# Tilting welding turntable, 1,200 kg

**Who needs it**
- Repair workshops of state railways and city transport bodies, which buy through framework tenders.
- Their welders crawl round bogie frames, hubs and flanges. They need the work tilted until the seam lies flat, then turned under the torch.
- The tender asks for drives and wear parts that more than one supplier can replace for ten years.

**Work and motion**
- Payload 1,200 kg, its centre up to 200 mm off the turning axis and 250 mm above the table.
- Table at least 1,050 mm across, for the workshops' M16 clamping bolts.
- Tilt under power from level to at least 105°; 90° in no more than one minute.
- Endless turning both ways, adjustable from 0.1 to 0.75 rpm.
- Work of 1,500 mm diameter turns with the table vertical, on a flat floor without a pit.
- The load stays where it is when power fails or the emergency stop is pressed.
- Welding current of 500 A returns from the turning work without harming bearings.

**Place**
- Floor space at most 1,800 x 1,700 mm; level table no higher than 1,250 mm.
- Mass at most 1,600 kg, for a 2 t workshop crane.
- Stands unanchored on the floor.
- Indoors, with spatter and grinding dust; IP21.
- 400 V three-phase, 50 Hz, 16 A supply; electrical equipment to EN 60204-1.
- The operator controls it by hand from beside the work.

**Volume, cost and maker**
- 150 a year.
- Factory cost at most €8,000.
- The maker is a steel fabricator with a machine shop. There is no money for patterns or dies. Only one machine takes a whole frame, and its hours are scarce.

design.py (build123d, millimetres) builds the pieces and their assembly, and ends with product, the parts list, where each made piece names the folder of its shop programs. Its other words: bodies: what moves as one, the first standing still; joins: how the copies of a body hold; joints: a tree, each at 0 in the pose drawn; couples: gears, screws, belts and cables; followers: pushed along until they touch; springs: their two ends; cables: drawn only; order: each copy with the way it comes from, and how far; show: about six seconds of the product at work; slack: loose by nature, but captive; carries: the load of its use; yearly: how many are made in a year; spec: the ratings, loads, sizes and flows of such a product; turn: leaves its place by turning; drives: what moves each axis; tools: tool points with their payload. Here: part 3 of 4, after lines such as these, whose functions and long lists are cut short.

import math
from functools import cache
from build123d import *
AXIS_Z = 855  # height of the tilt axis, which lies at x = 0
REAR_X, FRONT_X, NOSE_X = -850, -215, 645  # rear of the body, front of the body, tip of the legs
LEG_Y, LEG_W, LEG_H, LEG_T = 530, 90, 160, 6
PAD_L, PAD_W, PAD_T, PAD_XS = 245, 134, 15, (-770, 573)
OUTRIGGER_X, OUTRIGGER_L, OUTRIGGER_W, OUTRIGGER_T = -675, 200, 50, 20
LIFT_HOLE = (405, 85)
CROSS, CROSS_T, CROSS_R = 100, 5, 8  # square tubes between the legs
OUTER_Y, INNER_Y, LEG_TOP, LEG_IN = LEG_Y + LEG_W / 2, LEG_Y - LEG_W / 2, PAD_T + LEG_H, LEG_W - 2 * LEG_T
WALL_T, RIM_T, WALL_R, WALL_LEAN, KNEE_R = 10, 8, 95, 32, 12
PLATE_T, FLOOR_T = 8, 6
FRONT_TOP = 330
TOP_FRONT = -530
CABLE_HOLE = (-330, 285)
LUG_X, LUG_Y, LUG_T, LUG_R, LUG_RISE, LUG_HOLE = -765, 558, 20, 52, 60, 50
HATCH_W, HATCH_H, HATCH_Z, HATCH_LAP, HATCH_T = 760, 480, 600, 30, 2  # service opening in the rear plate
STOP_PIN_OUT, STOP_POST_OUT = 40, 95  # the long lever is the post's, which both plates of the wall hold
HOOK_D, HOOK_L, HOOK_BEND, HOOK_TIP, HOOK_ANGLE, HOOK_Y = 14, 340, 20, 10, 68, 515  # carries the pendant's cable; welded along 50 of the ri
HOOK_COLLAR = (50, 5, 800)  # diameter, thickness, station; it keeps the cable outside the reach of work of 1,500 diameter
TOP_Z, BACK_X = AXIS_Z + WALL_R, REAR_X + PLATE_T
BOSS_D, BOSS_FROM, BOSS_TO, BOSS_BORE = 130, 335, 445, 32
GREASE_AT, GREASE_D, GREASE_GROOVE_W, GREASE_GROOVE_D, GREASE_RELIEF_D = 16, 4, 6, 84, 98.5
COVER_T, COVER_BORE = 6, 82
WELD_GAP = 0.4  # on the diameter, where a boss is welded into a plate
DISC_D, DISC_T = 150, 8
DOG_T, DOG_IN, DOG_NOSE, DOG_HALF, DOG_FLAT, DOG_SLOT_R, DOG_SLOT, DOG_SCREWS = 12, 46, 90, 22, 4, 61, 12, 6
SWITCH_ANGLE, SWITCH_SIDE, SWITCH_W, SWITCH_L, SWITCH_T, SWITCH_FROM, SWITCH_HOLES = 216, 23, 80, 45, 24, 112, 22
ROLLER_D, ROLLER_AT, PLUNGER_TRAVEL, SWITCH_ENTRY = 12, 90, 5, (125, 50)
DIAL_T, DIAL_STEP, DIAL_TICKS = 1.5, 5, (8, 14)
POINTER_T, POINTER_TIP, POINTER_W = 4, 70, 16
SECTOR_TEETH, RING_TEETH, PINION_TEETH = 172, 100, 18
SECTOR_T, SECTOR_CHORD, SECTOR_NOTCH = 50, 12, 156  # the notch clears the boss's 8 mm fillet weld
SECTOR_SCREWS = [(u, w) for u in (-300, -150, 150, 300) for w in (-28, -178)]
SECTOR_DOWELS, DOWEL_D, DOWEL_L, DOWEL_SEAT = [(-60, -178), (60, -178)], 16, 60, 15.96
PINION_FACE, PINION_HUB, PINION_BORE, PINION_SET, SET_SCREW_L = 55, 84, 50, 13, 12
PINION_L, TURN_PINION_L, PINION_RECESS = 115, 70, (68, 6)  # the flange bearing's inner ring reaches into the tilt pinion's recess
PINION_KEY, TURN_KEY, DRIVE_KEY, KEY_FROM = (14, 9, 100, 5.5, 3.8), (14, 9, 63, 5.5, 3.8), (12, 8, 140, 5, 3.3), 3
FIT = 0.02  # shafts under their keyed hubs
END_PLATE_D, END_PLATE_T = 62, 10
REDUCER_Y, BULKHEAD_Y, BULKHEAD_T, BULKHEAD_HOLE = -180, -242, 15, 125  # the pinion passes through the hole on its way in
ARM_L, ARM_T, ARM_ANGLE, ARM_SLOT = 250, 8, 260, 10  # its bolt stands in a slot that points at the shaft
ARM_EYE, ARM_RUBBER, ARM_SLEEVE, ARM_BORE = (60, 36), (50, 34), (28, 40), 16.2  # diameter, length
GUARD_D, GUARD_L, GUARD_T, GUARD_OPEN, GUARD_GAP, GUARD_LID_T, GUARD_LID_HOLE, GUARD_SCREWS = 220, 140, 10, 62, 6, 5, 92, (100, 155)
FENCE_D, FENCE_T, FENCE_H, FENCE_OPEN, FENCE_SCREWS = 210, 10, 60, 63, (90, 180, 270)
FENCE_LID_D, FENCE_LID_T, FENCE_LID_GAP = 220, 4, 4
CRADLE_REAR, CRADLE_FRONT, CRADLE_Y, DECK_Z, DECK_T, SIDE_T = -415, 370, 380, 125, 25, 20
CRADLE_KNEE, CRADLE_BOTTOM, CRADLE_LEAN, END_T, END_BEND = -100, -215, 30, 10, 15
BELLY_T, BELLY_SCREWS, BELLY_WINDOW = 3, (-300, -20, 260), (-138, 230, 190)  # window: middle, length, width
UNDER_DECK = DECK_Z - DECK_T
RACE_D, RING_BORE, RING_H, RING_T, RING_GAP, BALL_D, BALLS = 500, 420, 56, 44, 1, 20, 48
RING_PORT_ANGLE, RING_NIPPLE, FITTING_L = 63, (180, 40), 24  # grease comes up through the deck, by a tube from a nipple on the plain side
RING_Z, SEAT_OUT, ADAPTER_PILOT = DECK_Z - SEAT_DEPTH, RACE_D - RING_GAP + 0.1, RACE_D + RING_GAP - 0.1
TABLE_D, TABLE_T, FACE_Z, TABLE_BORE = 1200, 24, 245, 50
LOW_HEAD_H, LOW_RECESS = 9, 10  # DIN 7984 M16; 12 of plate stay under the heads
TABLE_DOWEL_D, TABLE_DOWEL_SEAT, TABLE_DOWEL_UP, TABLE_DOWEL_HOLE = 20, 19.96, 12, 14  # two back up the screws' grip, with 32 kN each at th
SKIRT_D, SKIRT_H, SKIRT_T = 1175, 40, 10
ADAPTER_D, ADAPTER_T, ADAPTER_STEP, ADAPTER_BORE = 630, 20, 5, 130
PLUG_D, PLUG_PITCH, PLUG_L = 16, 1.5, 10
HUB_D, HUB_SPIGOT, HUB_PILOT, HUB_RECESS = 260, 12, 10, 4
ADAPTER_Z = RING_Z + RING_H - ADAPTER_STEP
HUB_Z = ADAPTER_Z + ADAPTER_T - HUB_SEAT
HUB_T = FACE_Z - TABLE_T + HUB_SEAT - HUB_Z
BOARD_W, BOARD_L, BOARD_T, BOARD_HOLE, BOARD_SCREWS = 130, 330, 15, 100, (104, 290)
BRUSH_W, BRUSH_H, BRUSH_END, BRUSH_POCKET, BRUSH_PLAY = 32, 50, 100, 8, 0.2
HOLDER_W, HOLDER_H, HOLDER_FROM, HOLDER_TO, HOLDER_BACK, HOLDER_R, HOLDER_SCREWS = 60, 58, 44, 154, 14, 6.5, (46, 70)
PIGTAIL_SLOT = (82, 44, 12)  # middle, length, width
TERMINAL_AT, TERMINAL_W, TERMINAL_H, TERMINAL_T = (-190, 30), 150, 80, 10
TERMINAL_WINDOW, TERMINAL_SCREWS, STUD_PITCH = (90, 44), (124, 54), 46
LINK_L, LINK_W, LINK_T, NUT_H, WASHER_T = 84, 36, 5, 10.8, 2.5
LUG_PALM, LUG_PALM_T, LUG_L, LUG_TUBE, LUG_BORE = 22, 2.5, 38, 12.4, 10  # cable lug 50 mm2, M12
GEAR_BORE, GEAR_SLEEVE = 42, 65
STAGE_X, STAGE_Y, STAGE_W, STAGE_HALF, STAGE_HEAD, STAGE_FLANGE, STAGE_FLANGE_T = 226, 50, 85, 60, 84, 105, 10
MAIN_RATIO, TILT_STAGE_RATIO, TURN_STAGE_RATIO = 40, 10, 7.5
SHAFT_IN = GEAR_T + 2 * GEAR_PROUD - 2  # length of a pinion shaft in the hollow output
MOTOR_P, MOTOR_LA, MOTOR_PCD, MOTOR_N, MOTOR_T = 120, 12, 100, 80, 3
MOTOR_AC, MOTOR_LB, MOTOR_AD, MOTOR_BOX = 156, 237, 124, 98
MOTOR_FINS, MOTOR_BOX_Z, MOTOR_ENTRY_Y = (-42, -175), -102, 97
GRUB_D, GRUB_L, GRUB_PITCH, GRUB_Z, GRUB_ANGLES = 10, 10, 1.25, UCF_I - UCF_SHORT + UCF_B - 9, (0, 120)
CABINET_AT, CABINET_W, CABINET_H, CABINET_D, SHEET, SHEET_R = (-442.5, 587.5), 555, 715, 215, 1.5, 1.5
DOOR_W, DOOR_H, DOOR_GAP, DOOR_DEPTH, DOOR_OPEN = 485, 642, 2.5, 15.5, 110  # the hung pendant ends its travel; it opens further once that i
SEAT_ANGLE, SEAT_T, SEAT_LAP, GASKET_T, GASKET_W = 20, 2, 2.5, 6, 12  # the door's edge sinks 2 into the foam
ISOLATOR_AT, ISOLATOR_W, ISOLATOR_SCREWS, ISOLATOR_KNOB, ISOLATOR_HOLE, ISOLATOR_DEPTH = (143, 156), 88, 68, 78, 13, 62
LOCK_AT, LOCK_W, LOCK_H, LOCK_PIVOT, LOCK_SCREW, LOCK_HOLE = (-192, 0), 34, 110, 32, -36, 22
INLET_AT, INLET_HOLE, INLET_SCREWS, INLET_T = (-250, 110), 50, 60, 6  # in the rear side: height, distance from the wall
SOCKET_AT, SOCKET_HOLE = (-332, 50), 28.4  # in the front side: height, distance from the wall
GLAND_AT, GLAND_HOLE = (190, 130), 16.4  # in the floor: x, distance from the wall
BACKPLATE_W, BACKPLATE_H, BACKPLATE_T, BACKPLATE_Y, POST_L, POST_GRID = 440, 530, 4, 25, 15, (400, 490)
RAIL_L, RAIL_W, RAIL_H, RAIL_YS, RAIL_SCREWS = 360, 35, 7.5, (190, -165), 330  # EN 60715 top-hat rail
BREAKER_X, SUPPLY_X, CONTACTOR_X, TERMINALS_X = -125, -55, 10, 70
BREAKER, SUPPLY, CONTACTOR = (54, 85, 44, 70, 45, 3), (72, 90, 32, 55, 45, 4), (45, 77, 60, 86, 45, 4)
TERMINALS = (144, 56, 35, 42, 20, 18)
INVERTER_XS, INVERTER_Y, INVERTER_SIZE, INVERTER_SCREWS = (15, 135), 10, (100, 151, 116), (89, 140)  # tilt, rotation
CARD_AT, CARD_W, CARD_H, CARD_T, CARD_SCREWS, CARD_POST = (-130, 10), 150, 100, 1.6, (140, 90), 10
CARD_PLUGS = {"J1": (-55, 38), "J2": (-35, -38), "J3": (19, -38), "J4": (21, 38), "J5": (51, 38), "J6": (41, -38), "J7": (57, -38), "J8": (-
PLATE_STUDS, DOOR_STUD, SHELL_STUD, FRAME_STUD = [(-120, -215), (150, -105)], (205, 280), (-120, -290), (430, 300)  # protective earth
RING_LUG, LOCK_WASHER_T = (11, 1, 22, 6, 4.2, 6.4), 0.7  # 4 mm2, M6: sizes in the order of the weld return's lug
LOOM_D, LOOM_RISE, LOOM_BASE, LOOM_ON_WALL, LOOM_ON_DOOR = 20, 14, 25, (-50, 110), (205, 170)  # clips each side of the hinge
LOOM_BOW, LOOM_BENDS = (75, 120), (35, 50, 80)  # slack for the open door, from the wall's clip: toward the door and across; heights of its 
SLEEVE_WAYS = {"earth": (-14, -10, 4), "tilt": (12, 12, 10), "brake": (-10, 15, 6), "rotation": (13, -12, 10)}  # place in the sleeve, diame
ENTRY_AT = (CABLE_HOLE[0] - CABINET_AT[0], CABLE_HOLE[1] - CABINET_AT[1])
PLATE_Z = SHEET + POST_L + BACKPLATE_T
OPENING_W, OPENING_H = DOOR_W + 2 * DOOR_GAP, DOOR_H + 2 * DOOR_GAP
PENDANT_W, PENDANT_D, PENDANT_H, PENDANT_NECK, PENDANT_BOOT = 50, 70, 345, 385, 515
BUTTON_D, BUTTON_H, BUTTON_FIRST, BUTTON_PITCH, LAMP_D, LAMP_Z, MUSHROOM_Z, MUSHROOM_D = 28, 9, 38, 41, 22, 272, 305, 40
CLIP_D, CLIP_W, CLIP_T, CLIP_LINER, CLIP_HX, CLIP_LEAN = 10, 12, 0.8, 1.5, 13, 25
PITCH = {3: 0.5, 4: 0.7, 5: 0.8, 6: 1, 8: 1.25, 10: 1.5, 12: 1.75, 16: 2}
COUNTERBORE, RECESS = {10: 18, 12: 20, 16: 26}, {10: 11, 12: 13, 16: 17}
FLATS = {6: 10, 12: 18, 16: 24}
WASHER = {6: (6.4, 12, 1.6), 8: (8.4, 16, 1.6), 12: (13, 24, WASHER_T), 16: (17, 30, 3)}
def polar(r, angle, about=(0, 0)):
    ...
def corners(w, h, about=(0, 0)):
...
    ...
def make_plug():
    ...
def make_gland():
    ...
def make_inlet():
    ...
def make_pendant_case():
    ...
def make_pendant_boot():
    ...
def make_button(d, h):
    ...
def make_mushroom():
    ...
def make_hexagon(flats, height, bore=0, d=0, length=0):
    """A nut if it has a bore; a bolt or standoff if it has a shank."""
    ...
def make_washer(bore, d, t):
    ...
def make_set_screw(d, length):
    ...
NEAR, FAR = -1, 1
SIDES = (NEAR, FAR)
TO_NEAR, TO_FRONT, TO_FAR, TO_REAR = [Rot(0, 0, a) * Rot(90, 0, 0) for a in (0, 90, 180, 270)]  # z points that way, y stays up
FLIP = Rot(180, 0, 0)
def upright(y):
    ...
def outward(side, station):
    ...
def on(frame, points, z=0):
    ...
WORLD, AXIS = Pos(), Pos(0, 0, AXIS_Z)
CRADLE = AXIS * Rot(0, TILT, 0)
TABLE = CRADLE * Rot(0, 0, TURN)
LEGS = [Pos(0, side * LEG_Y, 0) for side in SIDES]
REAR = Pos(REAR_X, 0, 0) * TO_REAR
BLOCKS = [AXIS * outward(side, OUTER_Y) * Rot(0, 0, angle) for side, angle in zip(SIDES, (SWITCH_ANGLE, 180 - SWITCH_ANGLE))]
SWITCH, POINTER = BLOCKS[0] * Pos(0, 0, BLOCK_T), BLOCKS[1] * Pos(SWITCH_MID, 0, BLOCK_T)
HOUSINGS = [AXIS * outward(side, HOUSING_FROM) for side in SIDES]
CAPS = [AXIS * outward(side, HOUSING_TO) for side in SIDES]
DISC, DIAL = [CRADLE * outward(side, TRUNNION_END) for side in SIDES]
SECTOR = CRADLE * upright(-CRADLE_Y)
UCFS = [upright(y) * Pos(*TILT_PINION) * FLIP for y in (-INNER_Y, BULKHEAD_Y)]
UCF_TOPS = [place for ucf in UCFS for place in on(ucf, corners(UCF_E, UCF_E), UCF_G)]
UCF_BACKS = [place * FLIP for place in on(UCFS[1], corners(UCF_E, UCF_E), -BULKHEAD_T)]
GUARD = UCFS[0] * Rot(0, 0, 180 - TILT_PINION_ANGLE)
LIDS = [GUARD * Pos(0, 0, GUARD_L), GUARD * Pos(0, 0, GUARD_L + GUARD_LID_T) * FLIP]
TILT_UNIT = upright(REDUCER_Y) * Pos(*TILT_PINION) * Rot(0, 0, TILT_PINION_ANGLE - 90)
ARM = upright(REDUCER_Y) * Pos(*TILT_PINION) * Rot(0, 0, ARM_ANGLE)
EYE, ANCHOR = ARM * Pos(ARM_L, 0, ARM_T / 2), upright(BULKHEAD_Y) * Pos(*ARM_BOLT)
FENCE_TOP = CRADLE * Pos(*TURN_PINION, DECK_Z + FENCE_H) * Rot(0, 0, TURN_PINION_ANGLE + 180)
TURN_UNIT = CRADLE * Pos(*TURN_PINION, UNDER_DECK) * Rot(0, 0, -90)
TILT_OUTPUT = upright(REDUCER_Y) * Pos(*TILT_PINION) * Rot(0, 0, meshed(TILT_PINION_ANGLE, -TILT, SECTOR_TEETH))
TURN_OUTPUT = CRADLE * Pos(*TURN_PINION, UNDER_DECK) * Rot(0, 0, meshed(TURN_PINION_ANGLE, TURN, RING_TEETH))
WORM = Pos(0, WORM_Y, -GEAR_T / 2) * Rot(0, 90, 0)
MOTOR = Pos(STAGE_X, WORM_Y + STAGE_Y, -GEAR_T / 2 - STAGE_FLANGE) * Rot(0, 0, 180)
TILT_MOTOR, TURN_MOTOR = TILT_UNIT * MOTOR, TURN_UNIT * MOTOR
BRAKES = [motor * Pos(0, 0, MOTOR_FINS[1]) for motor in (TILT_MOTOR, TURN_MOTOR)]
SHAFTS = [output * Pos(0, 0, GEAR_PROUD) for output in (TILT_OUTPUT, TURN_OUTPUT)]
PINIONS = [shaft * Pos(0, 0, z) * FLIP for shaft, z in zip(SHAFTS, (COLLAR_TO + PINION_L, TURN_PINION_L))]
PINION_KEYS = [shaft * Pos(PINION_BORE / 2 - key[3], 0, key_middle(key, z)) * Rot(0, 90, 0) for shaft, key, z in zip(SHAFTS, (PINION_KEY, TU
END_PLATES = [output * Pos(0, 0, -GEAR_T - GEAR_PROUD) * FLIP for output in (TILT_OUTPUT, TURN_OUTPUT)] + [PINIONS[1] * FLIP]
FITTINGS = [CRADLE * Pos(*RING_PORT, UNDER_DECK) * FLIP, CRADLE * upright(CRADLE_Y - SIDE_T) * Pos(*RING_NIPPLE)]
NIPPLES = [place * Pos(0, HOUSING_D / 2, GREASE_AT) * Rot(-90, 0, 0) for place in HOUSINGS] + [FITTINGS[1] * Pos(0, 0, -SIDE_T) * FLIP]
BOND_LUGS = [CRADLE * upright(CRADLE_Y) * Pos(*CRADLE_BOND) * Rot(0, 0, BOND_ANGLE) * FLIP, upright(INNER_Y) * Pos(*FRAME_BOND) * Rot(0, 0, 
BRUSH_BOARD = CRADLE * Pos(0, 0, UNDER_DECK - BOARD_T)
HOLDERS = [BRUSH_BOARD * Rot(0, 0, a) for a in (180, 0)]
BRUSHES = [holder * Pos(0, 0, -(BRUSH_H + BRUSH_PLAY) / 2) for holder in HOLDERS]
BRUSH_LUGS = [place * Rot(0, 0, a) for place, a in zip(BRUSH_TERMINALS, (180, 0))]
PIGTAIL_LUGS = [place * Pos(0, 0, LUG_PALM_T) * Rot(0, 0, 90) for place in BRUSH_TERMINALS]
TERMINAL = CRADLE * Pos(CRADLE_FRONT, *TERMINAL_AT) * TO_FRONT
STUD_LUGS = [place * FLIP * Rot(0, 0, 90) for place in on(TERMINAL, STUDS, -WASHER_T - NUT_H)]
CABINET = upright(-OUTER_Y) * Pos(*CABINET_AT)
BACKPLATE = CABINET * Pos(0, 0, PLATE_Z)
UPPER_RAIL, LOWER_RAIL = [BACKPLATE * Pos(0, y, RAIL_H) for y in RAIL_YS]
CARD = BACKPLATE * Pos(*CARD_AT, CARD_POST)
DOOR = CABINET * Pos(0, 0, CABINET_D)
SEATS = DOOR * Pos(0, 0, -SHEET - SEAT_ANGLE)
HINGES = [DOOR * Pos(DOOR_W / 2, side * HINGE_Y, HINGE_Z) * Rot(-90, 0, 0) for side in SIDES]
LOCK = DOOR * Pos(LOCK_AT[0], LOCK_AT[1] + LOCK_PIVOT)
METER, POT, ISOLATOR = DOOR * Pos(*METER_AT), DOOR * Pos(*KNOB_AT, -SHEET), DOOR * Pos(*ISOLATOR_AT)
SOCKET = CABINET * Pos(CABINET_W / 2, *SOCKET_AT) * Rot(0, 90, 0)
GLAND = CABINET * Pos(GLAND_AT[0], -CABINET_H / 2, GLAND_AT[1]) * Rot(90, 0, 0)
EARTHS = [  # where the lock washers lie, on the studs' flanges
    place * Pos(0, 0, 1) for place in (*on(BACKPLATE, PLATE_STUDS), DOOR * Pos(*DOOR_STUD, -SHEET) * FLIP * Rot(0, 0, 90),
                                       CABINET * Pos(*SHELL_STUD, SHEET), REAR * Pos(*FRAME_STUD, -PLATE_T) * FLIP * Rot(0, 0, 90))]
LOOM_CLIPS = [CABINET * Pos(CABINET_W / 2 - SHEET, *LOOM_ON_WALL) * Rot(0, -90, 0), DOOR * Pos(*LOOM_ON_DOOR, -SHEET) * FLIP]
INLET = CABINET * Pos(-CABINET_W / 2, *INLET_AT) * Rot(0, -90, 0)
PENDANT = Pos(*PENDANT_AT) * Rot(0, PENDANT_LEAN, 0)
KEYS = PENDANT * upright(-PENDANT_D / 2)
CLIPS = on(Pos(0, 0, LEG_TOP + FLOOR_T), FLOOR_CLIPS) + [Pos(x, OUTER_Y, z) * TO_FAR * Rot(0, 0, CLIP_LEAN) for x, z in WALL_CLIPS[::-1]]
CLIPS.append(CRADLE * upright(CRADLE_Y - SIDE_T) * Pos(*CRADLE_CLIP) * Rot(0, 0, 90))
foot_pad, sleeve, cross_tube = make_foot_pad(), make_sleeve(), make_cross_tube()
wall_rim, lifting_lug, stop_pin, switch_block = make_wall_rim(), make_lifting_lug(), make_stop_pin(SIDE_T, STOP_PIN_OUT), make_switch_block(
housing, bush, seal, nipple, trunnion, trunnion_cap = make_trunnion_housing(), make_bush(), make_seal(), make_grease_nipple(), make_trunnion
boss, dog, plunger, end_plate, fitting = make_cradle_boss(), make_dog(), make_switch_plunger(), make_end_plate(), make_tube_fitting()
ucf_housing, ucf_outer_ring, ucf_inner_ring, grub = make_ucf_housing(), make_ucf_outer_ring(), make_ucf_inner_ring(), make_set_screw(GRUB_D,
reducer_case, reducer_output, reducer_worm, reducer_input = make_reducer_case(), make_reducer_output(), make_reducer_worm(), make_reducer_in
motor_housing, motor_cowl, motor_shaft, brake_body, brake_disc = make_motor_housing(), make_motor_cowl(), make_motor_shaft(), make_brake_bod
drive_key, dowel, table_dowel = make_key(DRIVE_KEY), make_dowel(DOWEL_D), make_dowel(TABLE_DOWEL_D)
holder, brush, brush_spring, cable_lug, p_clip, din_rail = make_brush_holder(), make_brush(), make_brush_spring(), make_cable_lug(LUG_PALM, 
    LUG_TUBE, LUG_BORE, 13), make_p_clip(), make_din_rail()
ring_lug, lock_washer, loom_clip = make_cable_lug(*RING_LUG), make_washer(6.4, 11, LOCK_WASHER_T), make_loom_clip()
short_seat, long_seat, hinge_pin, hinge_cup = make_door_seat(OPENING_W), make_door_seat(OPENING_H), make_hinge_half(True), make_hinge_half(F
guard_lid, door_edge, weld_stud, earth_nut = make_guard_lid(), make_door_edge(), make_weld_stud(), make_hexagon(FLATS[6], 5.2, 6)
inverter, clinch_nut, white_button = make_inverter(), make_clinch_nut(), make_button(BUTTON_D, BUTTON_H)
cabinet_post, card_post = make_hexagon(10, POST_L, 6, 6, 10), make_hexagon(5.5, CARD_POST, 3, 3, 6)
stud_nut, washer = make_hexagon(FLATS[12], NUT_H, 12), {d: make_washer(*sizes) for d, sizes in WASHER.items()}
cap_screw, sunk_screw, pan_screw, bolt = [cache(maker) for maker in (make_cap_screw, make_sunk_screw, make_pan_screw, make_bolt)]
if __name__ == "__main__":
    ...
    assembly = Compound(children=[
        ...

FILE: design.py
        Pos(OUTRIGGER_X, -LEG_Y - (PAD_W + OUTRIGGER_L) / 2, 0) * make_outrigger(),  # Outrigger-1
        *[upright(side * LEG_Y) * Pos(*hole) * sleeve for hole in (LIFT_HOLE, CABLE_HOLE) for side in SIDES],  # Sleeve
        *[Pos(x, 0, LEG_TOP - CROSS / 2) * cross_tube for x in (BACK_X + CROSS / 2, FRONT_X - PLATE_T - CROSS / 2)],  # Cross tube
        upright(WALL_T - OUTER_Y) * make_near_outer_plate(),  # Near outer plate-1
        upright(-INNER_Y) * make_near_inner_plate(),  # Near inner plate-1
        upright(INNER_Y + WALL_T) * make_far_inner_plate(),  # Far inner plate-1
        upright(OUTER_Y) * make_far_outer_plate(),  # Far outer plate-1
        *[place * wall_rim for place in LEGS],  # Wall rim
        upright(-INNER_Y - WALL_T) * Pos(*TILT_PINION) * make_bearing_pad(),  # Bearing pad-1
        Pos(FRONT_X - PLATE_T, 0, (FRONT_TOP + LEG_TOP - CROSS) / 2) * TO_FRONT * make_front_plate(),  # Front plate-1
        Pos(0, 0, LEG_TOP) * make_floor_plate(),  # Floor plate-1
        Pos((TOP_FRONT + BACK_X) / 2, 0, TOP_Z - FLOOR_T) * make_top_plate(),  # Top plate-1
        REAR * Pos(0, 0, -PLATE_T) * make_rear_plate(),  # Rear plate-1
        upright(BULKHEAD_Y) * make_bulkhead(),  # Bulkhead-1
        *[upright(side * LUG_Y + LUG_T / 2) * Pos(LUG_X, TOP_Z + LUG_RISE) * lifting_lug for side in SIDES],  # Lifting lug
        upright(OUTER_Y) * Pos(*FRAME_STOP) * make_stop_pin(LEG_W, STOP_POST_OUT),  # Stop post-1
        *[place * stop_pin for place in on(CRADLE * upright(CRADLE_Y + STOP_PIN_OUT), CRADLE_STOPS)],  # Stop pin
        AXIS * upright(-HOOK_Y) * Pos(*polar(WALL_R + HOOK_D / 2, HOOK_ANGLE)) * Rot(-90, 0, -90) * make_cable_hook(),  # Cable hook-1
        AXIS * upright(-HOOK_COLLAR[2]) * Pos(*polar(WALL_R + HOOK_D / 2, HOOK_ANGLE)) * make_washer(HOOK_D + WELD_GAP, *HOOK_COLLAR[:2]),  # Hook collar-1
        *[place * Pos(SWITCH_MID, 0, 0) * switch_block for place in BLOCKS],  # Switch block
        REAR * Pos(0, HATCH_Z, 0) * make_service_cover(),  # Service cover-1
        *[place * pan_screw(6, 10) for place in on(REAR * Pos(0, HATCH_Z, 0), HATCH_HOLES, HATCH_T)],  # Service cover screw
        *[place * p_clip for place in CLIPS],  # Cable clip
        *[place * Pos(0, 0, 2 * CLIP_T) * pan_screw(5, 8) for place in CLIPS],  # Clip screw
        # Tilt joint
        *[place * housing for place in HOUSINGS],  # Trunnion housing
        *[place * bush for place in HOUSINGS],  # Bush
        *[place * nipple for place in NIPPLES],  # Grease nipple
        *[place * FLIP * seal for place in CAPS],  # Trunnion seal
        *[place * trunnion_cap for place in CAPS],  # Trunnion cap
        *[place * sunk_screw(6, 16) for cap in CAPS for place in on(cap, COVER_HOLES, COVER_T)],  # Trunnion cap screw
        *[CRADLE * outward(side, CRADLE_Y - SIDE_T) * trunnion for side in SIDES],  # Trunnion
        *[place * FLIP * cap_screw(12, 45) for side in SIDES for place in on(CRADLE * outward(side, BOSS_FROM), TRUNNION_HOLES)],  # Trunnion screw
        DISC * make_cam_disc(),  # Cam disc-1
        *[place * sunk_screw(6, 20) for place in on(DISC, TRUNNION_HOLES, DISC_T)],  # Cam disc screw
        *[DISC * Pos(0, 0, DISC_T) * Rot(0, 0, a) * dog for a in DOG_ANGLES],  # Dog
        *[place * cap_screw(5, 20) for place in on(DISC, DOG_HOLES, DISC_T + DOG_T)],  # Dog screw
        SWITCH * make_limit_switch(),  # Limit switch-1
        *[SWITCH * Pos(0, side * SWITCH_SIDE, 0) * plunger for side in SIDES],  # Switch plunger
        *[place * cap_screw(4, 35) for place in on(SWITCH * Pos(SWITCH_MID, 0, 0), BLOCK_HOLES, SWITCH_T)],  # Limit switch screw
        DIAL * make_dial(),  # Dial-1
        *[place * pan_screw(6, 12) for place in on(DIAL, TRUNNION_HOLES, DIAL_T)],  # Dial screw
        DIAL * Pos(0, 0, DIAL_T) * make_cable_bush(),  # Cable bush-1
        POINTER * make_pointer(),  # Pointer-1
        *[place * pan_screw(4, 12) for place in on(POINTER, BLOCK_HOLES[1:3], POINTER_T)],  # Pointer screw
        # Tilt drive
        SECTOR * make_sector(),  # Sector-1
        *[place * cap_screw(16, 50) for place in on(SECTOR, SECTOR_SCREWS, SECTOR_T - RECESS[16])],  # Sector screw
        *[place * dowel for place in on(SECTOR, SECTOR_DOWELS, -SIDE_T)],  # Sector dowel
        SHAFTS[0] * make_tilt_shaft(),  # Tilt shaft-1
        PINIONS[0] * make_pinion(),  # Pinion-1
        PINION_KEYS[0] * make_key(PINION_KEY),  # Pinion key-1
        PINIONS[0] * Pos(PINION_BORE / 2 - PINION_KEY[3] + PINION_KEY[1] + SET_SCREW_L, 0, PINION_L - PINION_SET) * Rot(0, 90, 0) * make_set_screw(8, SET_SCREW_L),  # Pinion set screw-1
        *[place * ucf_housing for place in UCFS],  # Flange bearing housing
        *[place * ucf_outer_ring for place in UCFS],  # Flange bearing outer ring
        *[place * ucf_inner_ring for place in UCFS],  # Flange bearing inner ring
        *[ucf * Rot(0, 0, a) * Pos((PINION_BORE - FIT) / 2 + GRUB_L, 0, GRUB_Z) * Rot(0, 90, 0) * grub for ucf in UCFS for a in GRUB_ANGLES],  # Flange bearing grub screw
        *[place * washer[12] for place in UCF_TOPS + UCF_BACKS],  # Flange bearing washer
        *[place * Pos(0, 0, WASHER_T) * bolt(12, 45) for place in UCF_TOPS[:4]],  # Flange bearing bolt
        *[place * Pos(0, 0, WASHER_T) * bolt(12, 55) for place in UCF_TOPS[4:]],  # Bulkhead bolt
        *[place * Pos(0, 0, WASHER_T) * stud_nut for place in UCF_BACKS],  # Bulkhead nut
        GUARD * make_pinion_guard(),  # Pinion guard-1
        *[place * guard_lid for place in LIDS],  # Guard lid
        *[place * pan_screw(5, 12) for place in on(GUARD, GUARD_HOLES, GUARD_L + GUARD_LID_T)],  # Guard screw
        TILT_UNIT * reducer_case,  # Tilt reducer case-1
        TILT_OUTPUT * reducer_output,  # Tilt reducer wheel-1
        TILT_UNIT * WORM * reducer_worm,  # Tilt reducer worm-1
        TILT_MOTOR * reducer_input,  # Tilt reducer input-1
        ARM * make_torque_arm(),  # Torque arm-1
        EYE * make_arm_bush(ARM_RUBBER, ARM_SLEEVE[0]),  # Torque arm rubber-1
        EYE * make_arm_bush(ARM_SLEEVE, ARM_BORE),  # Torque arm sleeve-1
        *[place * cap_screw(10, 25) for place in on(ARM, GEAR_HOLES, ARM_T)],  # Tilt reducer screw
        ANCHOR * FLIP * make_arm_spacer(),  # Arm spacer-1
        EYE * Pos(0, 0, -ARM_SLEEVE[1] / 2) * FLIP * bolt(16, 120),  # Arm bolt-1
        ANCHOR * Pos(0, 0, BULKHEAD_T) * washer[16],  # Arm washer-1
        ANCHOR * Pos(0, 0, BULKHEAD_T + WASHER[16][2]) * make_hexagon(FLATS[16], 14.8, 16),  # Arm nut-1
        TILT_MOTOR * motor_housing,  # Tilt motor stator-1
        TILT_MOTOR * motor_cowl,  # Tilt motor cowl-1
        TILT_MOTOR * motor_shaft,  # Tilt motor rotor-1
        # Rotation drive
        SHAFTS[1] * make_turn_shaft(),  # Rotation shaft-1
        PINIONS[1] * make_turn_pinion(),  # Rotation pinion-1
        PINION_KEYS[1] * make_key(TURN_KEY),  # Rotation pinion key-1
        FENCE_TOP * Pos(0, 0, -FENCE_H / 2) * make_pinion_fence(),  # Pinion fence-1
        FENCE_TOP * make_fence_lid(),  # Fence lid-1
        *[place * sunk_screw(5, 80) for place in on(FENCE_TOP, FENCE_HOLES, FENCE_LID_T)],  # Fence screw
        TURN_UNIT * reducer_case,  # Rotation reducer case-1
        TURN_OUTPUT * reducer_output,  # Rotation reducer wheel-1
        TURN_UNIT * WORM * reducer_worm,  # Rotation reducer worm-1
        TURN_MOTOR * reducer_input,  # Rotation reducer input-1
        *[place * cap_screw(10, 30) for place in on(CRADLE, TURN_GEAR_HOLES, DECK_Z - RECESS[10])],  # Rotation reducer screw
        TURN_MOTOR * motor_housing,  # Rotation motor stator-1
        TURN_MOTOR * motor_cowl,  # Rotation motor cowl-1
        TURN_MOTOR * motor_shaft,  # Rotation motor rotor-1
        # Shared by both drives: tilt first
        *[place * brake_body for place in BRAKES],  # Brake coil
        *[place * brake_disc for place in BRAKES],  # Brake disc
        *[place * Pos(GEAR_BORE / 2 - DRIVE_KEY[3], 0, -SHAFT_IN / 2) * Rot(0, 90, 0) * drive_key for place in SHAFTS],  # Drive key
        *[place * end_plate for place in END_PLATES],  # End plate
        *[place * Pos(0, 0, END_PLATE_T) * sunk_screw(12, 30) for place in END_PLATES],  # End plate screw
        *[place * bolt(6, 20) for motor in (TILT_MOTOR, TURN_MOTOR) for place in on(motor, MOTOR_HOLES, STAGE_FLANGE_T)],  # Motor bolt
        # Cradle
        CRADLE * Pos(0, 0, UNDER_DECK) * make_deck(),  # Deck-1
        CRADLE * upright(SIDE_T - CRADLE_Y) * make_sector_side(),  # Sector side-1
        CRADLE * upright(CRADLE_Y) * make_plain_side(),  # Plain side-1
        CRADLE * Pos(CRADLE_REAR, 0, 0) * Rot(0, 0, 180) * make_rear_end(),  # Rear end-1
        CRADLE * Pos(CRADLE_FRONT, 0, 0) * make_front_end(),  # Front end-1
        *[CRADLE * outward(side, BOSS_FROM) * boss for side in SIDES],  # Cradle boss

        CRADLE * Pos(0, 0, CRADLE_BOTTOM - BELLY_T) * make_cradle_cover(),  # Cradle cover-1
        *[place * FLIP * pan_screw(6, 16) for place in on(CRADLE, BELLY_HOLES, CRADLE_BOTTOM - BELLY_T)],  # Cradle cover screw
        # Table
        CRADLE * Pos(0, 0, RING_Z) * make_fixed_ring(),  # Slewing ring inner-1
        CRADLE * Pos(0, 0, RING_Z + RING_H / 2) * make_ring_balls(),  # Slewing ring balls-1
        TABLE * Pos(0, 0, RING_Z) * make_geared_ring(),  # Slewing ring outer-1
        *[place * cap_screw(12, 50) for place in on(CRADLE, RING_IN_HOLES, RING_Z + RING_T - RECESS[12])],  # Ring screw
        *[place * fitting for place in FITTINGS],  # Grease fitting
        TABLE * Pos(0, 0, ADAPTER_Z) * make_adapter(),  # Adapter-1
        *[place * sunk_screw(12, 35) for place in on(TABLE, RING_OUT_HOLES, ADAPTER_Z + ADAPTER_T)],  # Adapter screw
        TABLE * Pos(*PLUG_AT, ADAPTER_Z + ADAPTER_T) * make_set_screw(PLUG_D, PLUG_L),  # Adapter plug-1
        TABLE * Pos(0, 0, HUB_Z) * make_table_hub(),  # Table hub-1
        *[place * table_dowel for place in on(TABLE, TABLE_DOWELS, HUB_Z + HUB_T + TABLE_DOWEL_UP - DOWEL_L)],  # Table dowel
        TABLE * Pos(0, 0, FACE_Z) * make_faceplate(),  # Faceplate-1
        TABLE * Pos(0, 0, FACE_Z - TABLE_T - SKIRT_H / 2) * make_skirt(),  # Skirt-1
        *[place * cap_screw(16, 70, LOW_HEAD_H) for place in on(TABLE, TABLE_HOLES, FACE_Z - LOW_RECESS)],  # Faceplate screw
        # Weld return
        TABLE * Pos(0, 0, HUB_Z - HUB_PILOT + HUB_RECESS) * make_earth_shaft(),  # Earth shaft-1
        TABLE * Pos(0, 0, HUB_Z + HUB_T + HUB_SPIGOT - RECESS[16]) * cap_screw(16, 60),  # Earth shaft screw-1
        BRUSH_BOARD * make_brush_board(),  # Brush board-1
        *[place * FLIP * washer[8] for place in on(BRUSH_BOARD, corners(*BOARD_SCREWS))],  # Brush board washer
        *[place * FLIP * cap_screw(8, 30) for place in on(BRUSH_BOARD, corners(*BOARD_SCREWS), -WASHER[8][2])],  # Brush board screw
        *[place * holder for place in HOLDERS],  # Brush holder
        *[place * FLIP * cap_screw(6, 70) for frame in HOLDERS for place in on(frame, HOLDER_HOLES, -HOLDER_H)],  # Holder screw
        *[place * brush for place in BRUSHES],  # Brush
        *[place * Pos(0, BRUSH_END - BRUSH_POCKET, 0) * Rot(-90, 0, 0) * brush_spring for place in BRUSHES],  # Brush spring
        *[place * cable_lug for place in BRUSH_LUGS + STUD_LUGS + PIGTAIL_LUGS + BOND_LUGS],  # Cable lug
        *[place * Pos(0, 0, LUG_PALM_T) * washer[12] for place in BOND_LUGS],  # Bonding washer
        *[place * Pos(0, 0, LUG_PALM_T + WASHER_T) * bolt(12, 16) for place in BOND_LUGS],  # Bonding bolt
        *[place * Pos(0, 0, LUG_PALM_T) * bolt(12, 25) for place in PIGTAIL_LUGS],  # Brush terminal bolt
        TERMINAL * make_terminal_board(),  # Terminal board-1
        *[place * washer[6] for place in on(TERMINAL, corners(*TERMINAL_SCREWS), TERMINAL_T)],  # Terminal board washer
        *[place * cap_screw(6, 20) for place in on(TERMINAL, corners(*TERMINAL_SCREWS), TERMINAL_T + WASHER[6][2])],  # Terminal board screw
        TERMINAL * Pos(0, 0, TERMINAL_T) * make_earth_link(),  # Earth link-1
        *[place * Pos(0, 0, LUG_PALM_T) * bolt(12, 60) for place in STUD_LUGS],  # Earth stud
        *[place * stud_nut for z in (-WASHER_T - NUT_H, TERMINAL_T + LINK_T, TERMINAL_T + LINK_T + NUT_H + WASHER_T) for place in on(TERMINAL, STUDS, z)],  # Stud nut
        *[place * washer[12] for z in (-WASHER_T, TERMINAL_T + LINK_T + NUT_H) for place in on(TERMINAL, STUDS, z)],  # Stud washer
        # Cabinet
        CABINET * make_cabinet_shell(),  # Cabinet shell-1
        CABINET * make_cabinet_front(),  # Cabinet front-1
        *[SEATS * Rot(0, 0, a) * Pos(0, -OPENING_H / 2 - SEAT_LAP, 0) * short_seat for a in (0, 180)],  # Short door seat
        *[SEATS * Rot(0, 0, a) * Pos(0, -OPENING_W / 2 - SEAT_LAP, 0) * long_seat for a in (90, 270)],  # Long door seat
        SEATS * Pos(0, 0, SEAT_T) * make_door_gasket(),  # Door gasket-1
        *[place * cabinet_post for place in on(CABINET, POST_HOLES, SHEET)],  # Cabinet standoff
        BACKPLATE * Pos(0, 0, -BACKPLATE_T) * make_backplate(),  # Backplate-1
        *[place * pan_screw(6, 12) for place in on(BACKPLATE, POST_HOLES)],  # Backplate screw
        *[BACKPLATE * Pos(0, y, 0) * din_rail for y in RAIL_YS],  # Rail
        *[place * pan_screw(4, 6) for place in on(BACKPLATE, RAIL_HOLES, 1)],  # Rail screw
        UPPER_RAIL * Pos(BREAKER_X, 0, 0) * make_rail_device(*BREAKER, lever=True),  # Breaker-1
        UPPER_RAIL * Pos(SUPPLY_X, 0, 0) * make_rail_device(*SUPPLY),  # Power supply-1
        UPPER_RAIL * Pos(CONTACTOR_X, 0, 0) * make_rail_device(*CONTACTOR),  # Contactor-1
        LOWER_RAIL * Pos(TERMINALS_X, 0, 0) * make_rail_device(*TERMINALS),  # Terminal strip-1
        *[BACKPLATE * Pos(x, INVERTER_Y) * inverter for x in INVERTER_XS],  # Inverter
        *[place * pan_screw(4, 8) for place in on(BACKPLATE, INVERTER_HOLES, 3)],  # Inverter screw
        CARD * make_relay_card(),  # Relay card-1
        *[place * card_post for place in on(CARD, CARD_HOLES, -CARD_POST)],  # Card standoff
        *[place * pan_screw(3, 6) for place in on(CARD, CARD_HOLES, CARD_T)],  # Card screw
        *[place * Pos(0, 0, -1) * weld_stud for place in EARTHS],  # Earth weld stud
        *[place * lock_washer for place in EARTHS],  # Earth lock washer
        *[place * Pos(0, 0, LOCK_WASHER_T) * ring_lug for place in EARTHS],  # Earth lug
        *[place * Pos(0, 0, LOCK_WASHER_T + RING_LUG[1]) * earth_nut for place in EARTHS],  # Earth nut
        CABINET * Pos(*ENTRY_AT, SHEET) * make_grommet(),  # Grommet-1
        *[place * loom_clip for place in LOOM_CLIPS],  # Loom clip
        INLET * make_inlet(),  # Mains inlet-1
        *[place * FLIP * clinch_nut for place in on(INLET, INLET_HOLES, -SHEET)],  # Inlet nut
        *[place * pan_screw(5, 12) for place in on(INLET, INLET_HOLES, INLET_T)],  # Inlet screw
        SOCKET * make_socket(),  # Pendant socket-1
        SOCKET * Pos(0, 0, -SHEET) * FLIP * make_hexagon(34, 5, 28),  # Socket nut-1
        SOCKET * make_plug(),  # Pendant plug-1
        GLAND * make_gland(),  # Cable gland-1
        GLAND * Pos(0, 0, -SHEET) * FLIP * make_hexagon(22, 5, 16),  # Gland nut-1
        # Door
        DOOR * make_door(),  # Door-1
        *[DOOR * Pos(0, y, -SHEET) * Rot(90, 0, 0) * door_edge for y in (SHEET - DOOR_H / 2, DOOR_H / 2)],  # Door edge
        *[place * hinge_pin for place in HINGES],  # Hinge pin
        *[place * hinge_cup for place in HINGES],  # Hinge cup
        LOCK * make_lock_body(),  # Lock body-1
        LOCK * make_lock_handle(),  # Lock handle-1
        LOCK * Pos(0, 0, -SHEET - SEAT_ANGLE) * make_lock_cam(),  # Lock cam-1
        LOCK * Pos(0, LOCK_SCREW - LOCK_PIVOT, -SHEET) * FLIP * pan_screw(4, 6),  # Lock screw-1
        METER * make_meter(),  # Speed meter-1
        METER * Pos(0, 0, 3) * make_meter_window(),  # Meter window-1
        POT * make_potentiometer(),  # Potentiometer-1
        POT * Pos(0, 0, SHEET) * make_hexagon(11, 2, 8),  # Potentiometer nut-1
        POT * make_speed_knob(),  # Speed knob-1
        ISOLATOR * make_isolator_plate(),  # Isolator plate-1
        ISOLATOR * Pos(0, 0, -SHEET) * make_isolator_body(),  # Isolator body-1
        ISOLATOR * Rot(0, 0, 90) * make_isolator_knob(),  # Isolator knob-1
        *[place * pan_screw(4, 16) for place in on(ISOLATOR, corners(ISOLATOR_SCREWS, ISOLATOR_SCREWS), 6)],  # Isolator screw
        # Pendant
        PENDANT * make_pendant_case(),  # Pendant case-1
        PENDANT * make_pendant_boot(),  # Pendant boot-1
        *[KEYS * Pos(0, BUTTON_FIRST + k * BUTTON_PITCH) * white_button for k in range(4)],  # Jog button
        KEYS * Pos(0, BUTTON_FIRST + 4 * BUTTON_PITCH) * make_button(BUTTON_D, BUTTON_H),  # Off button-1
        KEYS * Pos(0, BUTTON_FIRST + 5 * BUTTON_PITCH) * make_button(BUTTON_D, BUTTON_H),  # On button-1
        KEYS * Pos(0, LAMP_Z) * make_button(LAMP_D, BUTTON_H),  # Pendant lamp-1
        KEYS * Pos(0, MUSHROOM_Z) * make_mushroom(),  # Emergency stop-1
    ])


# ======== The product
def spot(frame, x=0, y=0, z=0):
    return [round(v, 3) for v in (frame * Pos(x, y, z)).position]


def way(frame, x=0, y=0, z=0):
    return [round(a - b, 5) for a, b in zip((frame * Pos(x, y, z)).position, frame.position)]


def copies(name, count, first=1):
    return [f"{name}-{k}" for k in range(first, first + count)]


def put(names, frame, x=0, y=0, z=0):
    """A step of the order: the copies come in over this distance, measured in the frame."""
    travel = math.hypot(x, y, z)
    return {"put": [names] if isinstance(names, str) else names, "from": way(frame, x / travel, y / travel, z / travel), "travel": travel}


def bring(names, frame, *moves, out=0):
    """The same in several moves, from the copies' place outward; the last may go out between the legs."""
    return {"put": [names] if isinstance(names, str) else names, "path": [way(frame, *move) for move in moves] + [[out, 0, 0]] * (out > 0)}


def group(name, first, *steps):
    return {"group": name, "steps": [{"put": [first] if isinstance(first, str) else first}, *steps]}


def joined(how, first, *others):
    return [[first, other, how] for other in others]


def thread(d, places, z0, z1, male=False, pitch=None):
    return [{"male": male, "d": d, "pitch": pitch or PITCH[d], "from": [round(x, 3), round(y, 3), z0], "to": [round(x, 3), round(y, 3), z1]} for x, y in places]


def made(material, finish, *names):
    return {name: {"folder": name.lower().replace(" ", "_"), "material": material, "finish": finish} for name in names}


def unit(name, material, finish, grams, **more):
    return {"bought": name, "material": material, "finish": finish, "grams": grams, **more}


def hinge(name, parent, frame, **more):
    return {"name": name, "type": "hinge", "on": parent, "moves": name, "at": spot(frame), "axis": way(frame, z=1), **more}


BLUE, RED, SKIRT_RED, BLACK, GREY = "#2f86dc paint", "#e01010 paint", "#f03a1e paint", "#25242c paint", "#bcc8b4 paint"
MILD, SHEET_STEEL, O = "mild steel S235", "steel DC01", [(0, 0)]
SLEWING_RING = "four-point ball slewing ring 500 x 56, external teeth module 6 x 100, sealed, grease port in the inner ring"
UCF_NAME = "square flange ball bearing UCF210 for a 50 mm shaft, 35.1 kN, static 23.2 kN"
ARM_NAME = "torque arm 250 for a size 110 worm gear, with bonded bush"
SWITCH_NAME = "twin limit switch with two roller plungers, 24 V 3 A, IP67"
HINGE_NAME = "two-part weld-on pin hinge, 12 diameter x 60"
LOCK_NAME = "flush cabinet lock with quarter-turn cam"
METER_NAME = "digital panel meter 96 x 48, 0-10 V input, 24 V 2 W"
POT_NAME = "rotary potentiometer 24 mm, 10k linear, M8, with knob"
ISOLATOR_NAME = "three-pole door isolator 400 V 25 A, red and yellow"
PENDANT_NAME = "pendant station with six buttons, lamp and emergency stop, 24 V, IP65"
CONNECTOR_NAME = "circular connector 28 mm, 12 poles, keyed"
MOTOR_NAME = "IEC brake motor 80 B14, 0.75 kW, 1400 rpm, 230/400 V, spring brake 8 N m 24 V"
TILT_RATIO, TURN_RATIO = [MAIN_RATIO * stage * teeth / PINION_TEETH for stage, teeth in ((TILT_STAGE_RATIO, SECTOR_TEETH), (TURN_STAGE_RATIO, RING_TEETH))]


def drive_pieces(drive, stage):
    reducer = f"double worm reducer 050/110, {MAIN_RATIO * stage:g}:1, hollow shaft 42, IEC 80 B14 input"
    return {
        f"{drive} reducer case": unit(reducer, "aluminium A380", BLUE, 25500, threads=thread(10, GEAR_HOLES, 0, -18)),
        f"{drive} reducer wheel": unit(reducer, "phosphor bronze", "bronze", 9000),
        f"{drive} reducer worm": unit(reducer, "case-hardening steel 16MnCr5", "steel", 3900),
        f"{drive} reducer input": unit(reducer, "case-hardening steel 16MnCr5", "steel", 680),
        f"{drive} motor stator": unit(MOTOR_NAME, "aluminium A380", BLUE, 8360, threads=thread(6, MOTOR_HOLES, 0, -MOTOR_LA)),
        f"{drive} motor cowl": unit(MOTOR_NAME, SHEET_STEEL, BLUE, 285),
        f"{drive} motor rotor": unit(MOTOR_NAME, "steel C45", "steel", 855),
    }


def drive_bodies(drive, name, n, *more):
    return {
        f"{name} pinion": [f"{drive} shaft-1", f"{drive} reducer wheel-1", *[f"{piece}-{n}" for piece in ("Drive key", "End plate", "End plate screw")], *more],
        f"{name} worm": [f"{drive} reducer worm-1"],
        f"{name} rotor": [f"{drive} reducer input-1", f"{drive} motor rotor-1", f"Brake disc-{n}"],
    }


def drive_joints(name, parent, frame):
    return [hinge(f"{name} pinion", parent, frame), hinge(f"{name} worm", parent, frame * WORM), hinge(f"{name} rotor", parent, frame * MOTOR)]


def drive_couples(drive, name, pinion, wheel, ratio, stage):
    return [
        {"follows": f"{name} pinion", "drive": name, "ratio": ratio, "between": [pinion, wheel]},
        {"follows": f"{name} worm", "drive": f"{name} pinion", "ratio": MAIN_RATIO, "between": [f"{drive} reducer worm-1", f"{drive} reducer wheel-1"],
            "unit": True},
        {"follows": f"{name} rotor", "drive": f"{name} worm", "ratio": stage, "between": [f"{drive} reducer input-1", f"{drive} reducer worm-1"], "unit": True},
    ]


def reducer_parts(drive):
    return [f"{drive} reducer {part}-1" for part in ("case", "wheel", "worm", "input")]


def motor_parts(drive, n):
    return [*[f"{drive} motor {part}-1" for part in ("stator", "cowl", "rotor")], f"Brake coil-{n}", f"Brake disc-{n}"]


def bearing_parts(n):
    return [f"Flange bearing {part}-{n}" for part in ("housing", "outer ring", "inner ring")] + copies("Flange bearing grub screw", 2, 2 * n - 1)


def shaft_group(drive, n, pinion, *more):
    return group(f"{drive} shaft", f"{drive} shaft-1", put(f"Drive key-{n}", SHAFTS[n - 1], x=20), put(f"{pinion} key-1", SHAFTS[n - 1], x=20),
                 put(f"{pinion}-1", SHAFTS[n - 1], z=200), *more)


def motor_bolts(frame, first, out):
    return [bring([f"Motor bolt-{first + k}" for k in pair], frame, (0, 0, 22), (dx, 0, 0), (0, 0, -350), out=out) for pair, dx in (((1, 4), 60), ((2, 3), -60))]


def stud_steps(n):
    return [group(f"stud {n}", f"Earth stud-{n}", put(f"Cable lug-{n + 2}", TERMINAL, z=70), put(f"Stud nut-{n}", TERMINAL, z=70),
        put(f"Stud washer-{n}", TERMINAL, z=70)),
            bring(f"@stud {n}", TERMINAL, (0, 0, -140), (0, -350, 0))]


def wall_steps(side, n, inner, outer):
    return [put(inner, WORLD, z=100), *[put("Bearing pad-1", WORLD, y=-40)] * (side == NEAR), put(f"Wall rim-{n}", WORLD, y=side * 100),
        put(outer, WORLD, y=side * 100),
            put([f"Sleeve-{n + 2}", f"Trunnion housing-{n}"], WORLD, y=side * 150), put(f"Switch block-{n}", WORLD, y=side * 50)]


def leg_group(n):
    return group(f"leg {n}", f"Leg side-{2 * n - 1}", put(f"Leg bottom-{n}", WORLD, y=100), put(f"Leg top-{n}", WORLD, y=100), put(f"Leg cap-{n}", WORLD, x=-50),
        put(f"Leg side-{2 * n}", WORLD, y=100),
                 put(f"Sleeve-{n}", WORLD, y=100), put(copies("Foot pad", 2, 2 * n - 1), WORLD, z=-50))


def side_welds(n, inner, outer):
    """The seams of one leg and its wall."""
    outside, inside = [f"Leg side-{k}" for k in ((1, 2), (4, 3))[n - 1]]
    return [
        *[weld for side in (inside, outside)
            for weld in joined("weld", side, f"Leg top-{n}", f"Leg bottom-{n}", f"Leg cap-{n}", f"Sleeve-{n}", *copies("Foot pad", 2, 2 * n - 1))],
        *[weld for wall in (inner, outer) for weld in joined("weld", wall, f"Wall rim-{n}", f"Sleeve-{n + 2}", f"Trunnion housing-{n}", "Rear plate-1")],
        *joined("weld", inside, inner, *copies("Cross tube", 2), "Front plate-1"), *joined("weld", inner, "Floor plate-1", "Top plate-1", "Front plate-1"),
        *joined("weld", outer, outside, f"Switch block-{n}", f"Lifting lug-{n}"), *joined("weld", f"Wall rim-{n}", f"Leg top-{n}", f"Lifting lug-{n}"),
    ]


def brush_steps(n):
    frame, side = HOLDERS[n - 1], SIDES[n - 1]
    parts = [put(f"Brush spring-{n}", frame, z=60), put(f"Brush-{n}", frame, y=-80),
        *[put(name, frame, y=40) for name in (f"Cable lug-{n}", f"Cable lug-{n + 4}", f"Brush terminal bolt-{n}")]]
    return [group(f"brush {n}", f"Brush holder-{n}", *parts), bring(f"@brush {n}", CRADLE, (0, side * 20, -15), (140, 0, 0), (0, 0, -340), (460, 0, 0), out=700),
            bring(copies("Holder screw", 4, 4 * n - 3), CRADLE, (0, 0, -350), (600, 0, 0), out=700)]


def earth_parts(n):
    """What goes on a stud, once it is welded on."""
    return [f"Earth {part}-{n}" for part in ("lock washer", "lug", "nut")]


def bond_steps(n):
    return [put(name, BOND_LUGS[n - 1], z=40) for name in (f"Cable lug-{n + 6}", f"Bonding washer-{n}", f"Bonding bolt-{n}")]


def trunnion_steps(side, n):
    frame = HOUSINGS[n - 1]
    return [put(f"Trunnion-{n}", frame, z=260), bring(copies("Trunnion screw", 4, 4 * n - 3), CRADLE, (0, -side * 60, 0), (0, 0, -300), (600, 0, 0), out=700),
        put(f"Trunnion seal-{n}", frame, z=30),
            put(f"Trunnion cap-{n}", frame, z=30), put(copies("Trunnion cap screw", 4, 4 * n - 3), frame, z=30)]


PENDANT_PARTS = ["Pendant case-1", "Pendant boot-1", *copies("Jog button", 4), "Off button-1", "On button-1", "Pendant lamp-1", "Emergency stop-1"]
DEVICES = ["Breaker-1", "Power supply-1", "Contactor-1"]
ARM_PARTS = ["Torque arm-1", "Torque arm rubber-1", "Torque arm sleeve-1"]


def heading(a, b):
    return [round(v, 4) for v in (Vector(b) - Vector(a)).normalized()]


def laid(body, frame, radius, *corners):
    """Points of a cable that is laid in straight runs, with bends of this radius at the corners."""
    path = [Vector(spot(frame, *c)) if isinstance(c, tuple) else Vector(c) for c in corners]
    points = [(path[0], heading(*path[:2]))]
    for a, b, c in zip(path, path[1:], path[2:]):
        reach = radius * math.tan(math.radians((b - a).get_angle(c - b)) / 2)
        points += [(b + (a - b).normalized() * reach, heading(a, b)), (b + (c - b).normalized() * reach, heading(b, c))]
    return [[body, [round(v, 2) for v in p], d] for p, d in points + [(path[-1], heading(*path[-2:]))]]


def hung(first, last, *path):
    """Points of a cable that hangs in loops; first and last are its directions at the ends."""
    return [["frame", list(p), d] for p, d in zip(path, [first, *[heading(a, c) for a, c in zip(path, path[2:])], last])]


def cable(d, finish, *runs):
    return {"d": d, "finish": finish, "through": [point for run in runs for point in run]}


def wired(d, finish, *corners):
    return cable(d, finish, laid("frame", CABINET, 3.3 * d, *corners))


def from_card(name, z):
    """Up from one of the relay card's plugs, to this height."""
    return [(CARD_AT[0] + CARD_PLUGS[name][0], CARD_AT[1] + CARD_PLUGS[name][1], h) for h in (PLUG_Z, z)]


def card_lead(name, z, y, *corners):
    """From a plug of the relay card straight up or down the cabinet to y, and on."""
    start = from_card(name, z)
    return *start, (start[0][0], y, z), *corners


def sleeve_way(name, y):
    dx, dz, _ = SLEEVE_WAYS[name]
    return [CABLE_HOLE[0] + dx, y, CABLE_HOLE[1] + dz]


def entry_way(name, z, y):
    """Out of the grommet to this height, and up the cabinet to y."""
    dx, dy, _ = SLEEVE_WAYS[name]
    return (ENTRY_AT[0] + dx, ENTRY_AT[1] + dy, z), (ENTRY_AT[0] + dx, y, z)


def lug_way(n, out):
    return spot(EARTHS[n], 0.6 * RING_LUG[2] + out, 0, LOCK_WASHER_T + RING_LUG[3] / 2)


def to_door(d, finish, offset, start, end):
    """A wire of the loom that crosses the door's hinge in a slack bow; offset: its place in the two clips."""
    def clipped(n, along):
        return spot(LOOM_CLIPS[n], offset[0], along, LOOM_RISE + offset[1])

    first, *bends = [along - offset[1] for along in LOOM_BENDS]
    bow = [spot(LOOM_CLIPS[0], offset[0] + LOOM_BOW[0], along, LOOM_RISE + offset[1] + LOOM_BOW[1]) for along in bends]
    fixed = laid("frame", CABINET, 3.3 * d, *start, clipped(0, -55), clipped(0, first), *bow)
    return cable(d, finish, fixed, laid("door", CABINET, 3.3 * d, clipped(1, 10), clipped(1, -65), *end))


def bond_way(n, out, rise=0):
    return spot(BOND_LUGS[n], LUG_L + out, 0, LUG_TUBE / 2 + rise)


def clip_way(n, along):
    return spot(CLIPS[n], -CLIP_HX, along, CLIP_D / 2 + CLIP_LINER + CLIP_T)


def motor_way(motor, k, out):
    return spot(motor, MOTOR_BOX / 2 + out, MOTOR_ENTRY_Y, MOTOR_BOX_Z + k * 22)


RUBBER, POWER, SIGNAL, EARTH = "black rubber", "black plastic", "#1c3f9c plastic", "#9ec41c plastic"
HOOK_X, HOOK_Z = polar(WALL_R + HOOK_D / 2, HOOK_ANGLE, (0, AXIS_Z))
ON_HOOK = [(round(HOOK_X), y, round(HOOK_Z + HOOK_D / 2 + 6, 1)) for y in (-820, -835, -850)]
PENDANT_COILS = [
    (-13, -630, 240), (58, -665, 235), (130, -745, 280), (190, -825, 395), (215, -850, 540), (220, -850, 715), (200, -842, 855), (135, -828, 935), ON_HOOK[0],
    (-62, -832, 925), (-112, -850, 820), (-122, -880, 675), (-108, -930, 590), (-45, -925, 530), (52, -890, 490),
    (158, -868, 523), (230, -848, 605), (265, -836, 745), (235, -836, 865), (155, -840, 940), ON_HOOK[1],
    (-45, -848, 920), (-100, -868, 815), (-120, -900, 690), (-140, -915, 600), (-142, -938, 535), (-98, -942, 505),
    (-42, -925, 548), (40, -895, 645), (145, -872, 770), (185, -864, 865), (140, -858, 935), ON_HOOK[2],
]
SWITCH_LOOP = [(-45, -605, 690), (-38, -610, 570), (-30, -625, 420), (-22, -650, 270), (-38, -690, 185), (-100, -728, 140)]
PLUG_Z = PLATE_Z + CARD_POST + CARD_T + 12
STRIP_LOW, STRIP_HIGH = RAIL_YS[1] - TERMINALS[1] / 2, RAIL_YS[1] + TERMINALS[1] / 2
INVERTER_LOW, INVERTER_HIGH = [INVERTER_Y + side * (INVERTER_SIZE[1] / 2 - 11) for side in SIDES]
PIGTAIL_Y = PIGTAIL_SLOT[0]
# Rails. Mains, 400 V 3~, breaker C10: inlet, terminals, isolator, breaker, main contactor, both inverters, in 2.5 mm2; all inside the cabinet.
#   Each motor, 1.9 A, has its own inverter, 2.5 A and 3.8 A for a minute. It reverses the motor, whatever the supply's phase order,
#   guards it against overload, and limits its torque to the drive's peak.
#   Tilt motor: Inverter-1, terminals, 4 x 1.5 mm2, screened. Rotation motor and its brake: Inverter-2, 4 x 1 + 2 x 0.5 mm2, screened, in along the tilt axis.
#   Earth, 4 mm2: frame, cabinet, backplate and door each have a stud; the motors have a core. A strap of 50 mm2 bonds the cradle to the frame.
# Control, 24 V 4 A, of which 2.5 A at most is used: power supply, fed from the breaker, to the relay card's J1 and its 3.15 A fuse.
#   Pendant: J2. Limit switches: J3. Inverters' run inputs and brake relays: J4 (rotation), J5 (tilt). Brakes, 0.85 A each: J6 (tilt), J7 (rotation).
#   Contactor's coil, 0.23 A: J8. An inverter lifts its brake only while its motor has torque; a trip lets it fall.
#   Green switches on. The tilt runs while its button is held; the table turns on by itself until red is pressed.
#   The emergency stop breaks the 24 V of all relays and of both brakes: the main contactor cuts both drives, and both brakes fall.
#   The speed knob hangs on Inverter-2's 10 V, the meter on its 24 V and its analogue output. There are no encoders and no separate fans.
# Weld return, 600 A: table, hub, earth shaft, two brushes, their pigtails and leads of 50 mm2, studs on the cradle's front.
#   Stray weld current crosses the tilt axis by the strap, not by the bushes or the motor's earth core.
CABLES = [
    # Mains and motors
    wired(9, POWER, spot(INLET, z=-30), (-190, *INLET_AT), (-80, INLET_AT[0], 52), (40, INLET_AT[0], 52), (40, STRIP_LOW, 52)),
    cable(10, RUBBER, laid("frame", CABINET, 35, motor_way(TILT_MOTOR, 1, 0), motor_way(TILT_MOTOR, 1, 415),
                           sleeve_way("tilt", -330), *entry_way("tilt", 45, STRIP_LOW))),
    cable(6, RUBBER, laid("frame", CABINET, 20, motor_way(TILT_MOTOR, -1, 0), motor_way(TILT_MOTOR, -1, 400),
                          sleeve_way("brake", -330), *entry_way("brake", 100, -240), *card_lead("J6", 100, -120)[::-1])),
    cable(10, RUBBER,
          laid("frame", CABINET, 35, *entry_way("rotation", 100, INVERTER_LOW)[::-1], sleeve_way("rotation", -400), clip_way(0, -180), clip_way(1, 60),
               sleeve_way("rotation", 440), sleeve_way("rotation", 625), clip_way(2, -90), clip_way(3, 35), [-110, 690, 830], [0, 690, AXIS_Z], [0, 600, AXIS_Z]),
          laid("tilt", CRADLE, 35, (0, 330, 0), (0, 270, 0), (40, 290, -160), clip_way(4, -70), clip_way(4, 98), motor_way(TURN_MOTOR, 1, 0))),
    # Weld return
    *[cable(14, RUBBER, laid("tilt", CRADLE, 45, spot(lug, LUG_L, 0, LUG_TUBE / 2), spot(lug, 110, 0, LUG_TUBE / 2), (250, TERMINAL_AT[0] + y, -120),
                             spot(stud, 100, 0, LUG_TUBE / 2), spot(stud, LUG_L, 0, LUG_TUBE / 2)))
      for lug, stud, (y, _) in zip(BRUSH_LUGS, STUD_LUGS, STUDS)],
    *[cable(9, "copper", laid(f"brush {n}", brush, 30, (0, PIGTAIL_Y, -BRUSH_H / 2), (0, PIGTAIL_Y, -45)),
            laid("tilt", brush, 30, (0, PIGTAIL_Y, -60), (0, PIGTAIL_Y, -95), spot(lug, 95, 0, LUG_TUBE / 2), spot(lug, LUG_L * 0.6, 0, LUG_TUBE / 2)))
      for n, brush, lug in zip((1, 2), BRUSHES, PIGTAIL_LUGS)],
    # Bonding strap: it hangs in a loop between the cradle and the far wall, clear of the stop pins
    cable(12, EARTH, laid("tilt", CRADLE, 40, bond_way(0, 0), bond_way(0, 25), bond_way(0, 85, 60)),
          [["frame", [20, 460, 520], [-1, 0, 0]]], laid("frame", WORLD, 40, bond_way(1, 40), bond_way(1, 0))),
    # Grease tube to the slewing ring
    cable(GREASE_D, "copper", laid("tilt", CRADLE, 14, spot(FITTINGS[0], z=FITTING_L), (*RING_PORT, RING_NIPPLE[1]), spot(FITTINGS[1], z=80), spot(FITTINGS[1], z=FITTING_L))),
    # Limit switches
    cable(8, RUBBER, hung(way(SWITCH, y=1), [-1, 0, 0], spot(SWITCH, SWITCH_ENTRY[0], SWITCH_ENTRY[1] - 10, SWITCH_T / 2), *SWITCH_LOOP),
          laid("frame", CABINET, 27, [-200, -718, 150], (GLAND_AT[0], -425, GLAND_AT[1]), (GLAND_AT[0], -250, GLAND_AT[1]),
              *card_lead("J3", GLAND_AT[1], -120)[::-1])),
    # Pendant: its cable from the plug to the hook, and on from the hook to the pendant that it carries; then from the socket to the card
    cable(12, RUBBER, hung([1, 0, 0], [-1, 0, 0], spot(SOCKET, z=75), *PENDANT_COILS)),
    cable(12, RUBBER, hung([-1, 0, 0], way(PENDANT, z=-1), ON_HOOK[2], (-35, -868, 912), (-64, -897, 780)),
          [["pendant", spot(PENDANT, z=z), way(PENDANT, z=-1)] for z in (PENDANT_BOOT, PENDANT_NECK)]),
    wired(7, SIGNAL, spot(SOCKET, z=-14), (220, *SOCKET_AT), (220, -260, 80), *card_lead("J2", 80, -120)[::-1]),
    # Backplate
    wired(7, POWER, (10, STRIP_HIGH, 45), (10, -100, 45), (-235, -100, 45), (-235, 290, 57), (BREAKER_X, 290, 57), (BREAKER_X, 232.5, 57)),
    wired(6, POWER, (-135, 147.5, 60), (-135, 115, 60), (0, 115, 60), (0, 151.5, 60)),
    wired(3, POWER, (-110, 147.5, 47), (-110, 128, 47), (-82, 128, 47), (-82, 145, 47)),
    *[wired(6, POWER, (a, 228.5, z), (a, y, z), (x + 35, y, z), (x + 35, INVERTER_HIGH, z)) for a, y, z, x in zip((0, 20), (275, 260), (70, 80), INVERTER_XS)],
    wired(6, POWER, (50, INVERTER_LOW, 75), (50, -80, 75), (50, -112, 50), (50, STRIP_HIGH, 50)),
    wired(4, SIGNAL, *card_lead("J1", 70, 90, (SUPPLY_X, 90, 47), (SUPPLY_X, 145, 47))),
    wired(3, SIGNAL, *card_lead("J8", 85, 105, (CONTACTOR_X + 18, 105, 82), (CONTACTOR_X + 18, 151.5, 82))),
    wired(5, SIGNAL, *from_card("J5", 115), (INVERTER_XS[0] - INVERTER_SIZE[0] / 2, CARD_AT[1] + CARD_PLUGS["J5"][1], 115)),
    wired(5, SIGNAL, *card_lead("J4", 115, 100, (INVERTER_XS[1], 100, 115), (INVERTER_XS[1], INVERTER_HIGH, 115))),
    wired(4, SIGNAL, *card_lead("J7", 100, -85, (110, -85, 100), (110, INVERTER_LOW, 100))),  # the brake's cores part from the motor's cable there
    wired(4, EARTH, (10, STRIP_LOW, 45), (10, PLATE_STUDS[0][1], 45), lug_way(0, 35), lug_way(0, 0)),
    wired(4, EARTH, (2, STRIP_LOW, 38), (2, SHELL_STUD[1], 38), lug_way(3, 35), lug_way(3, 0)),
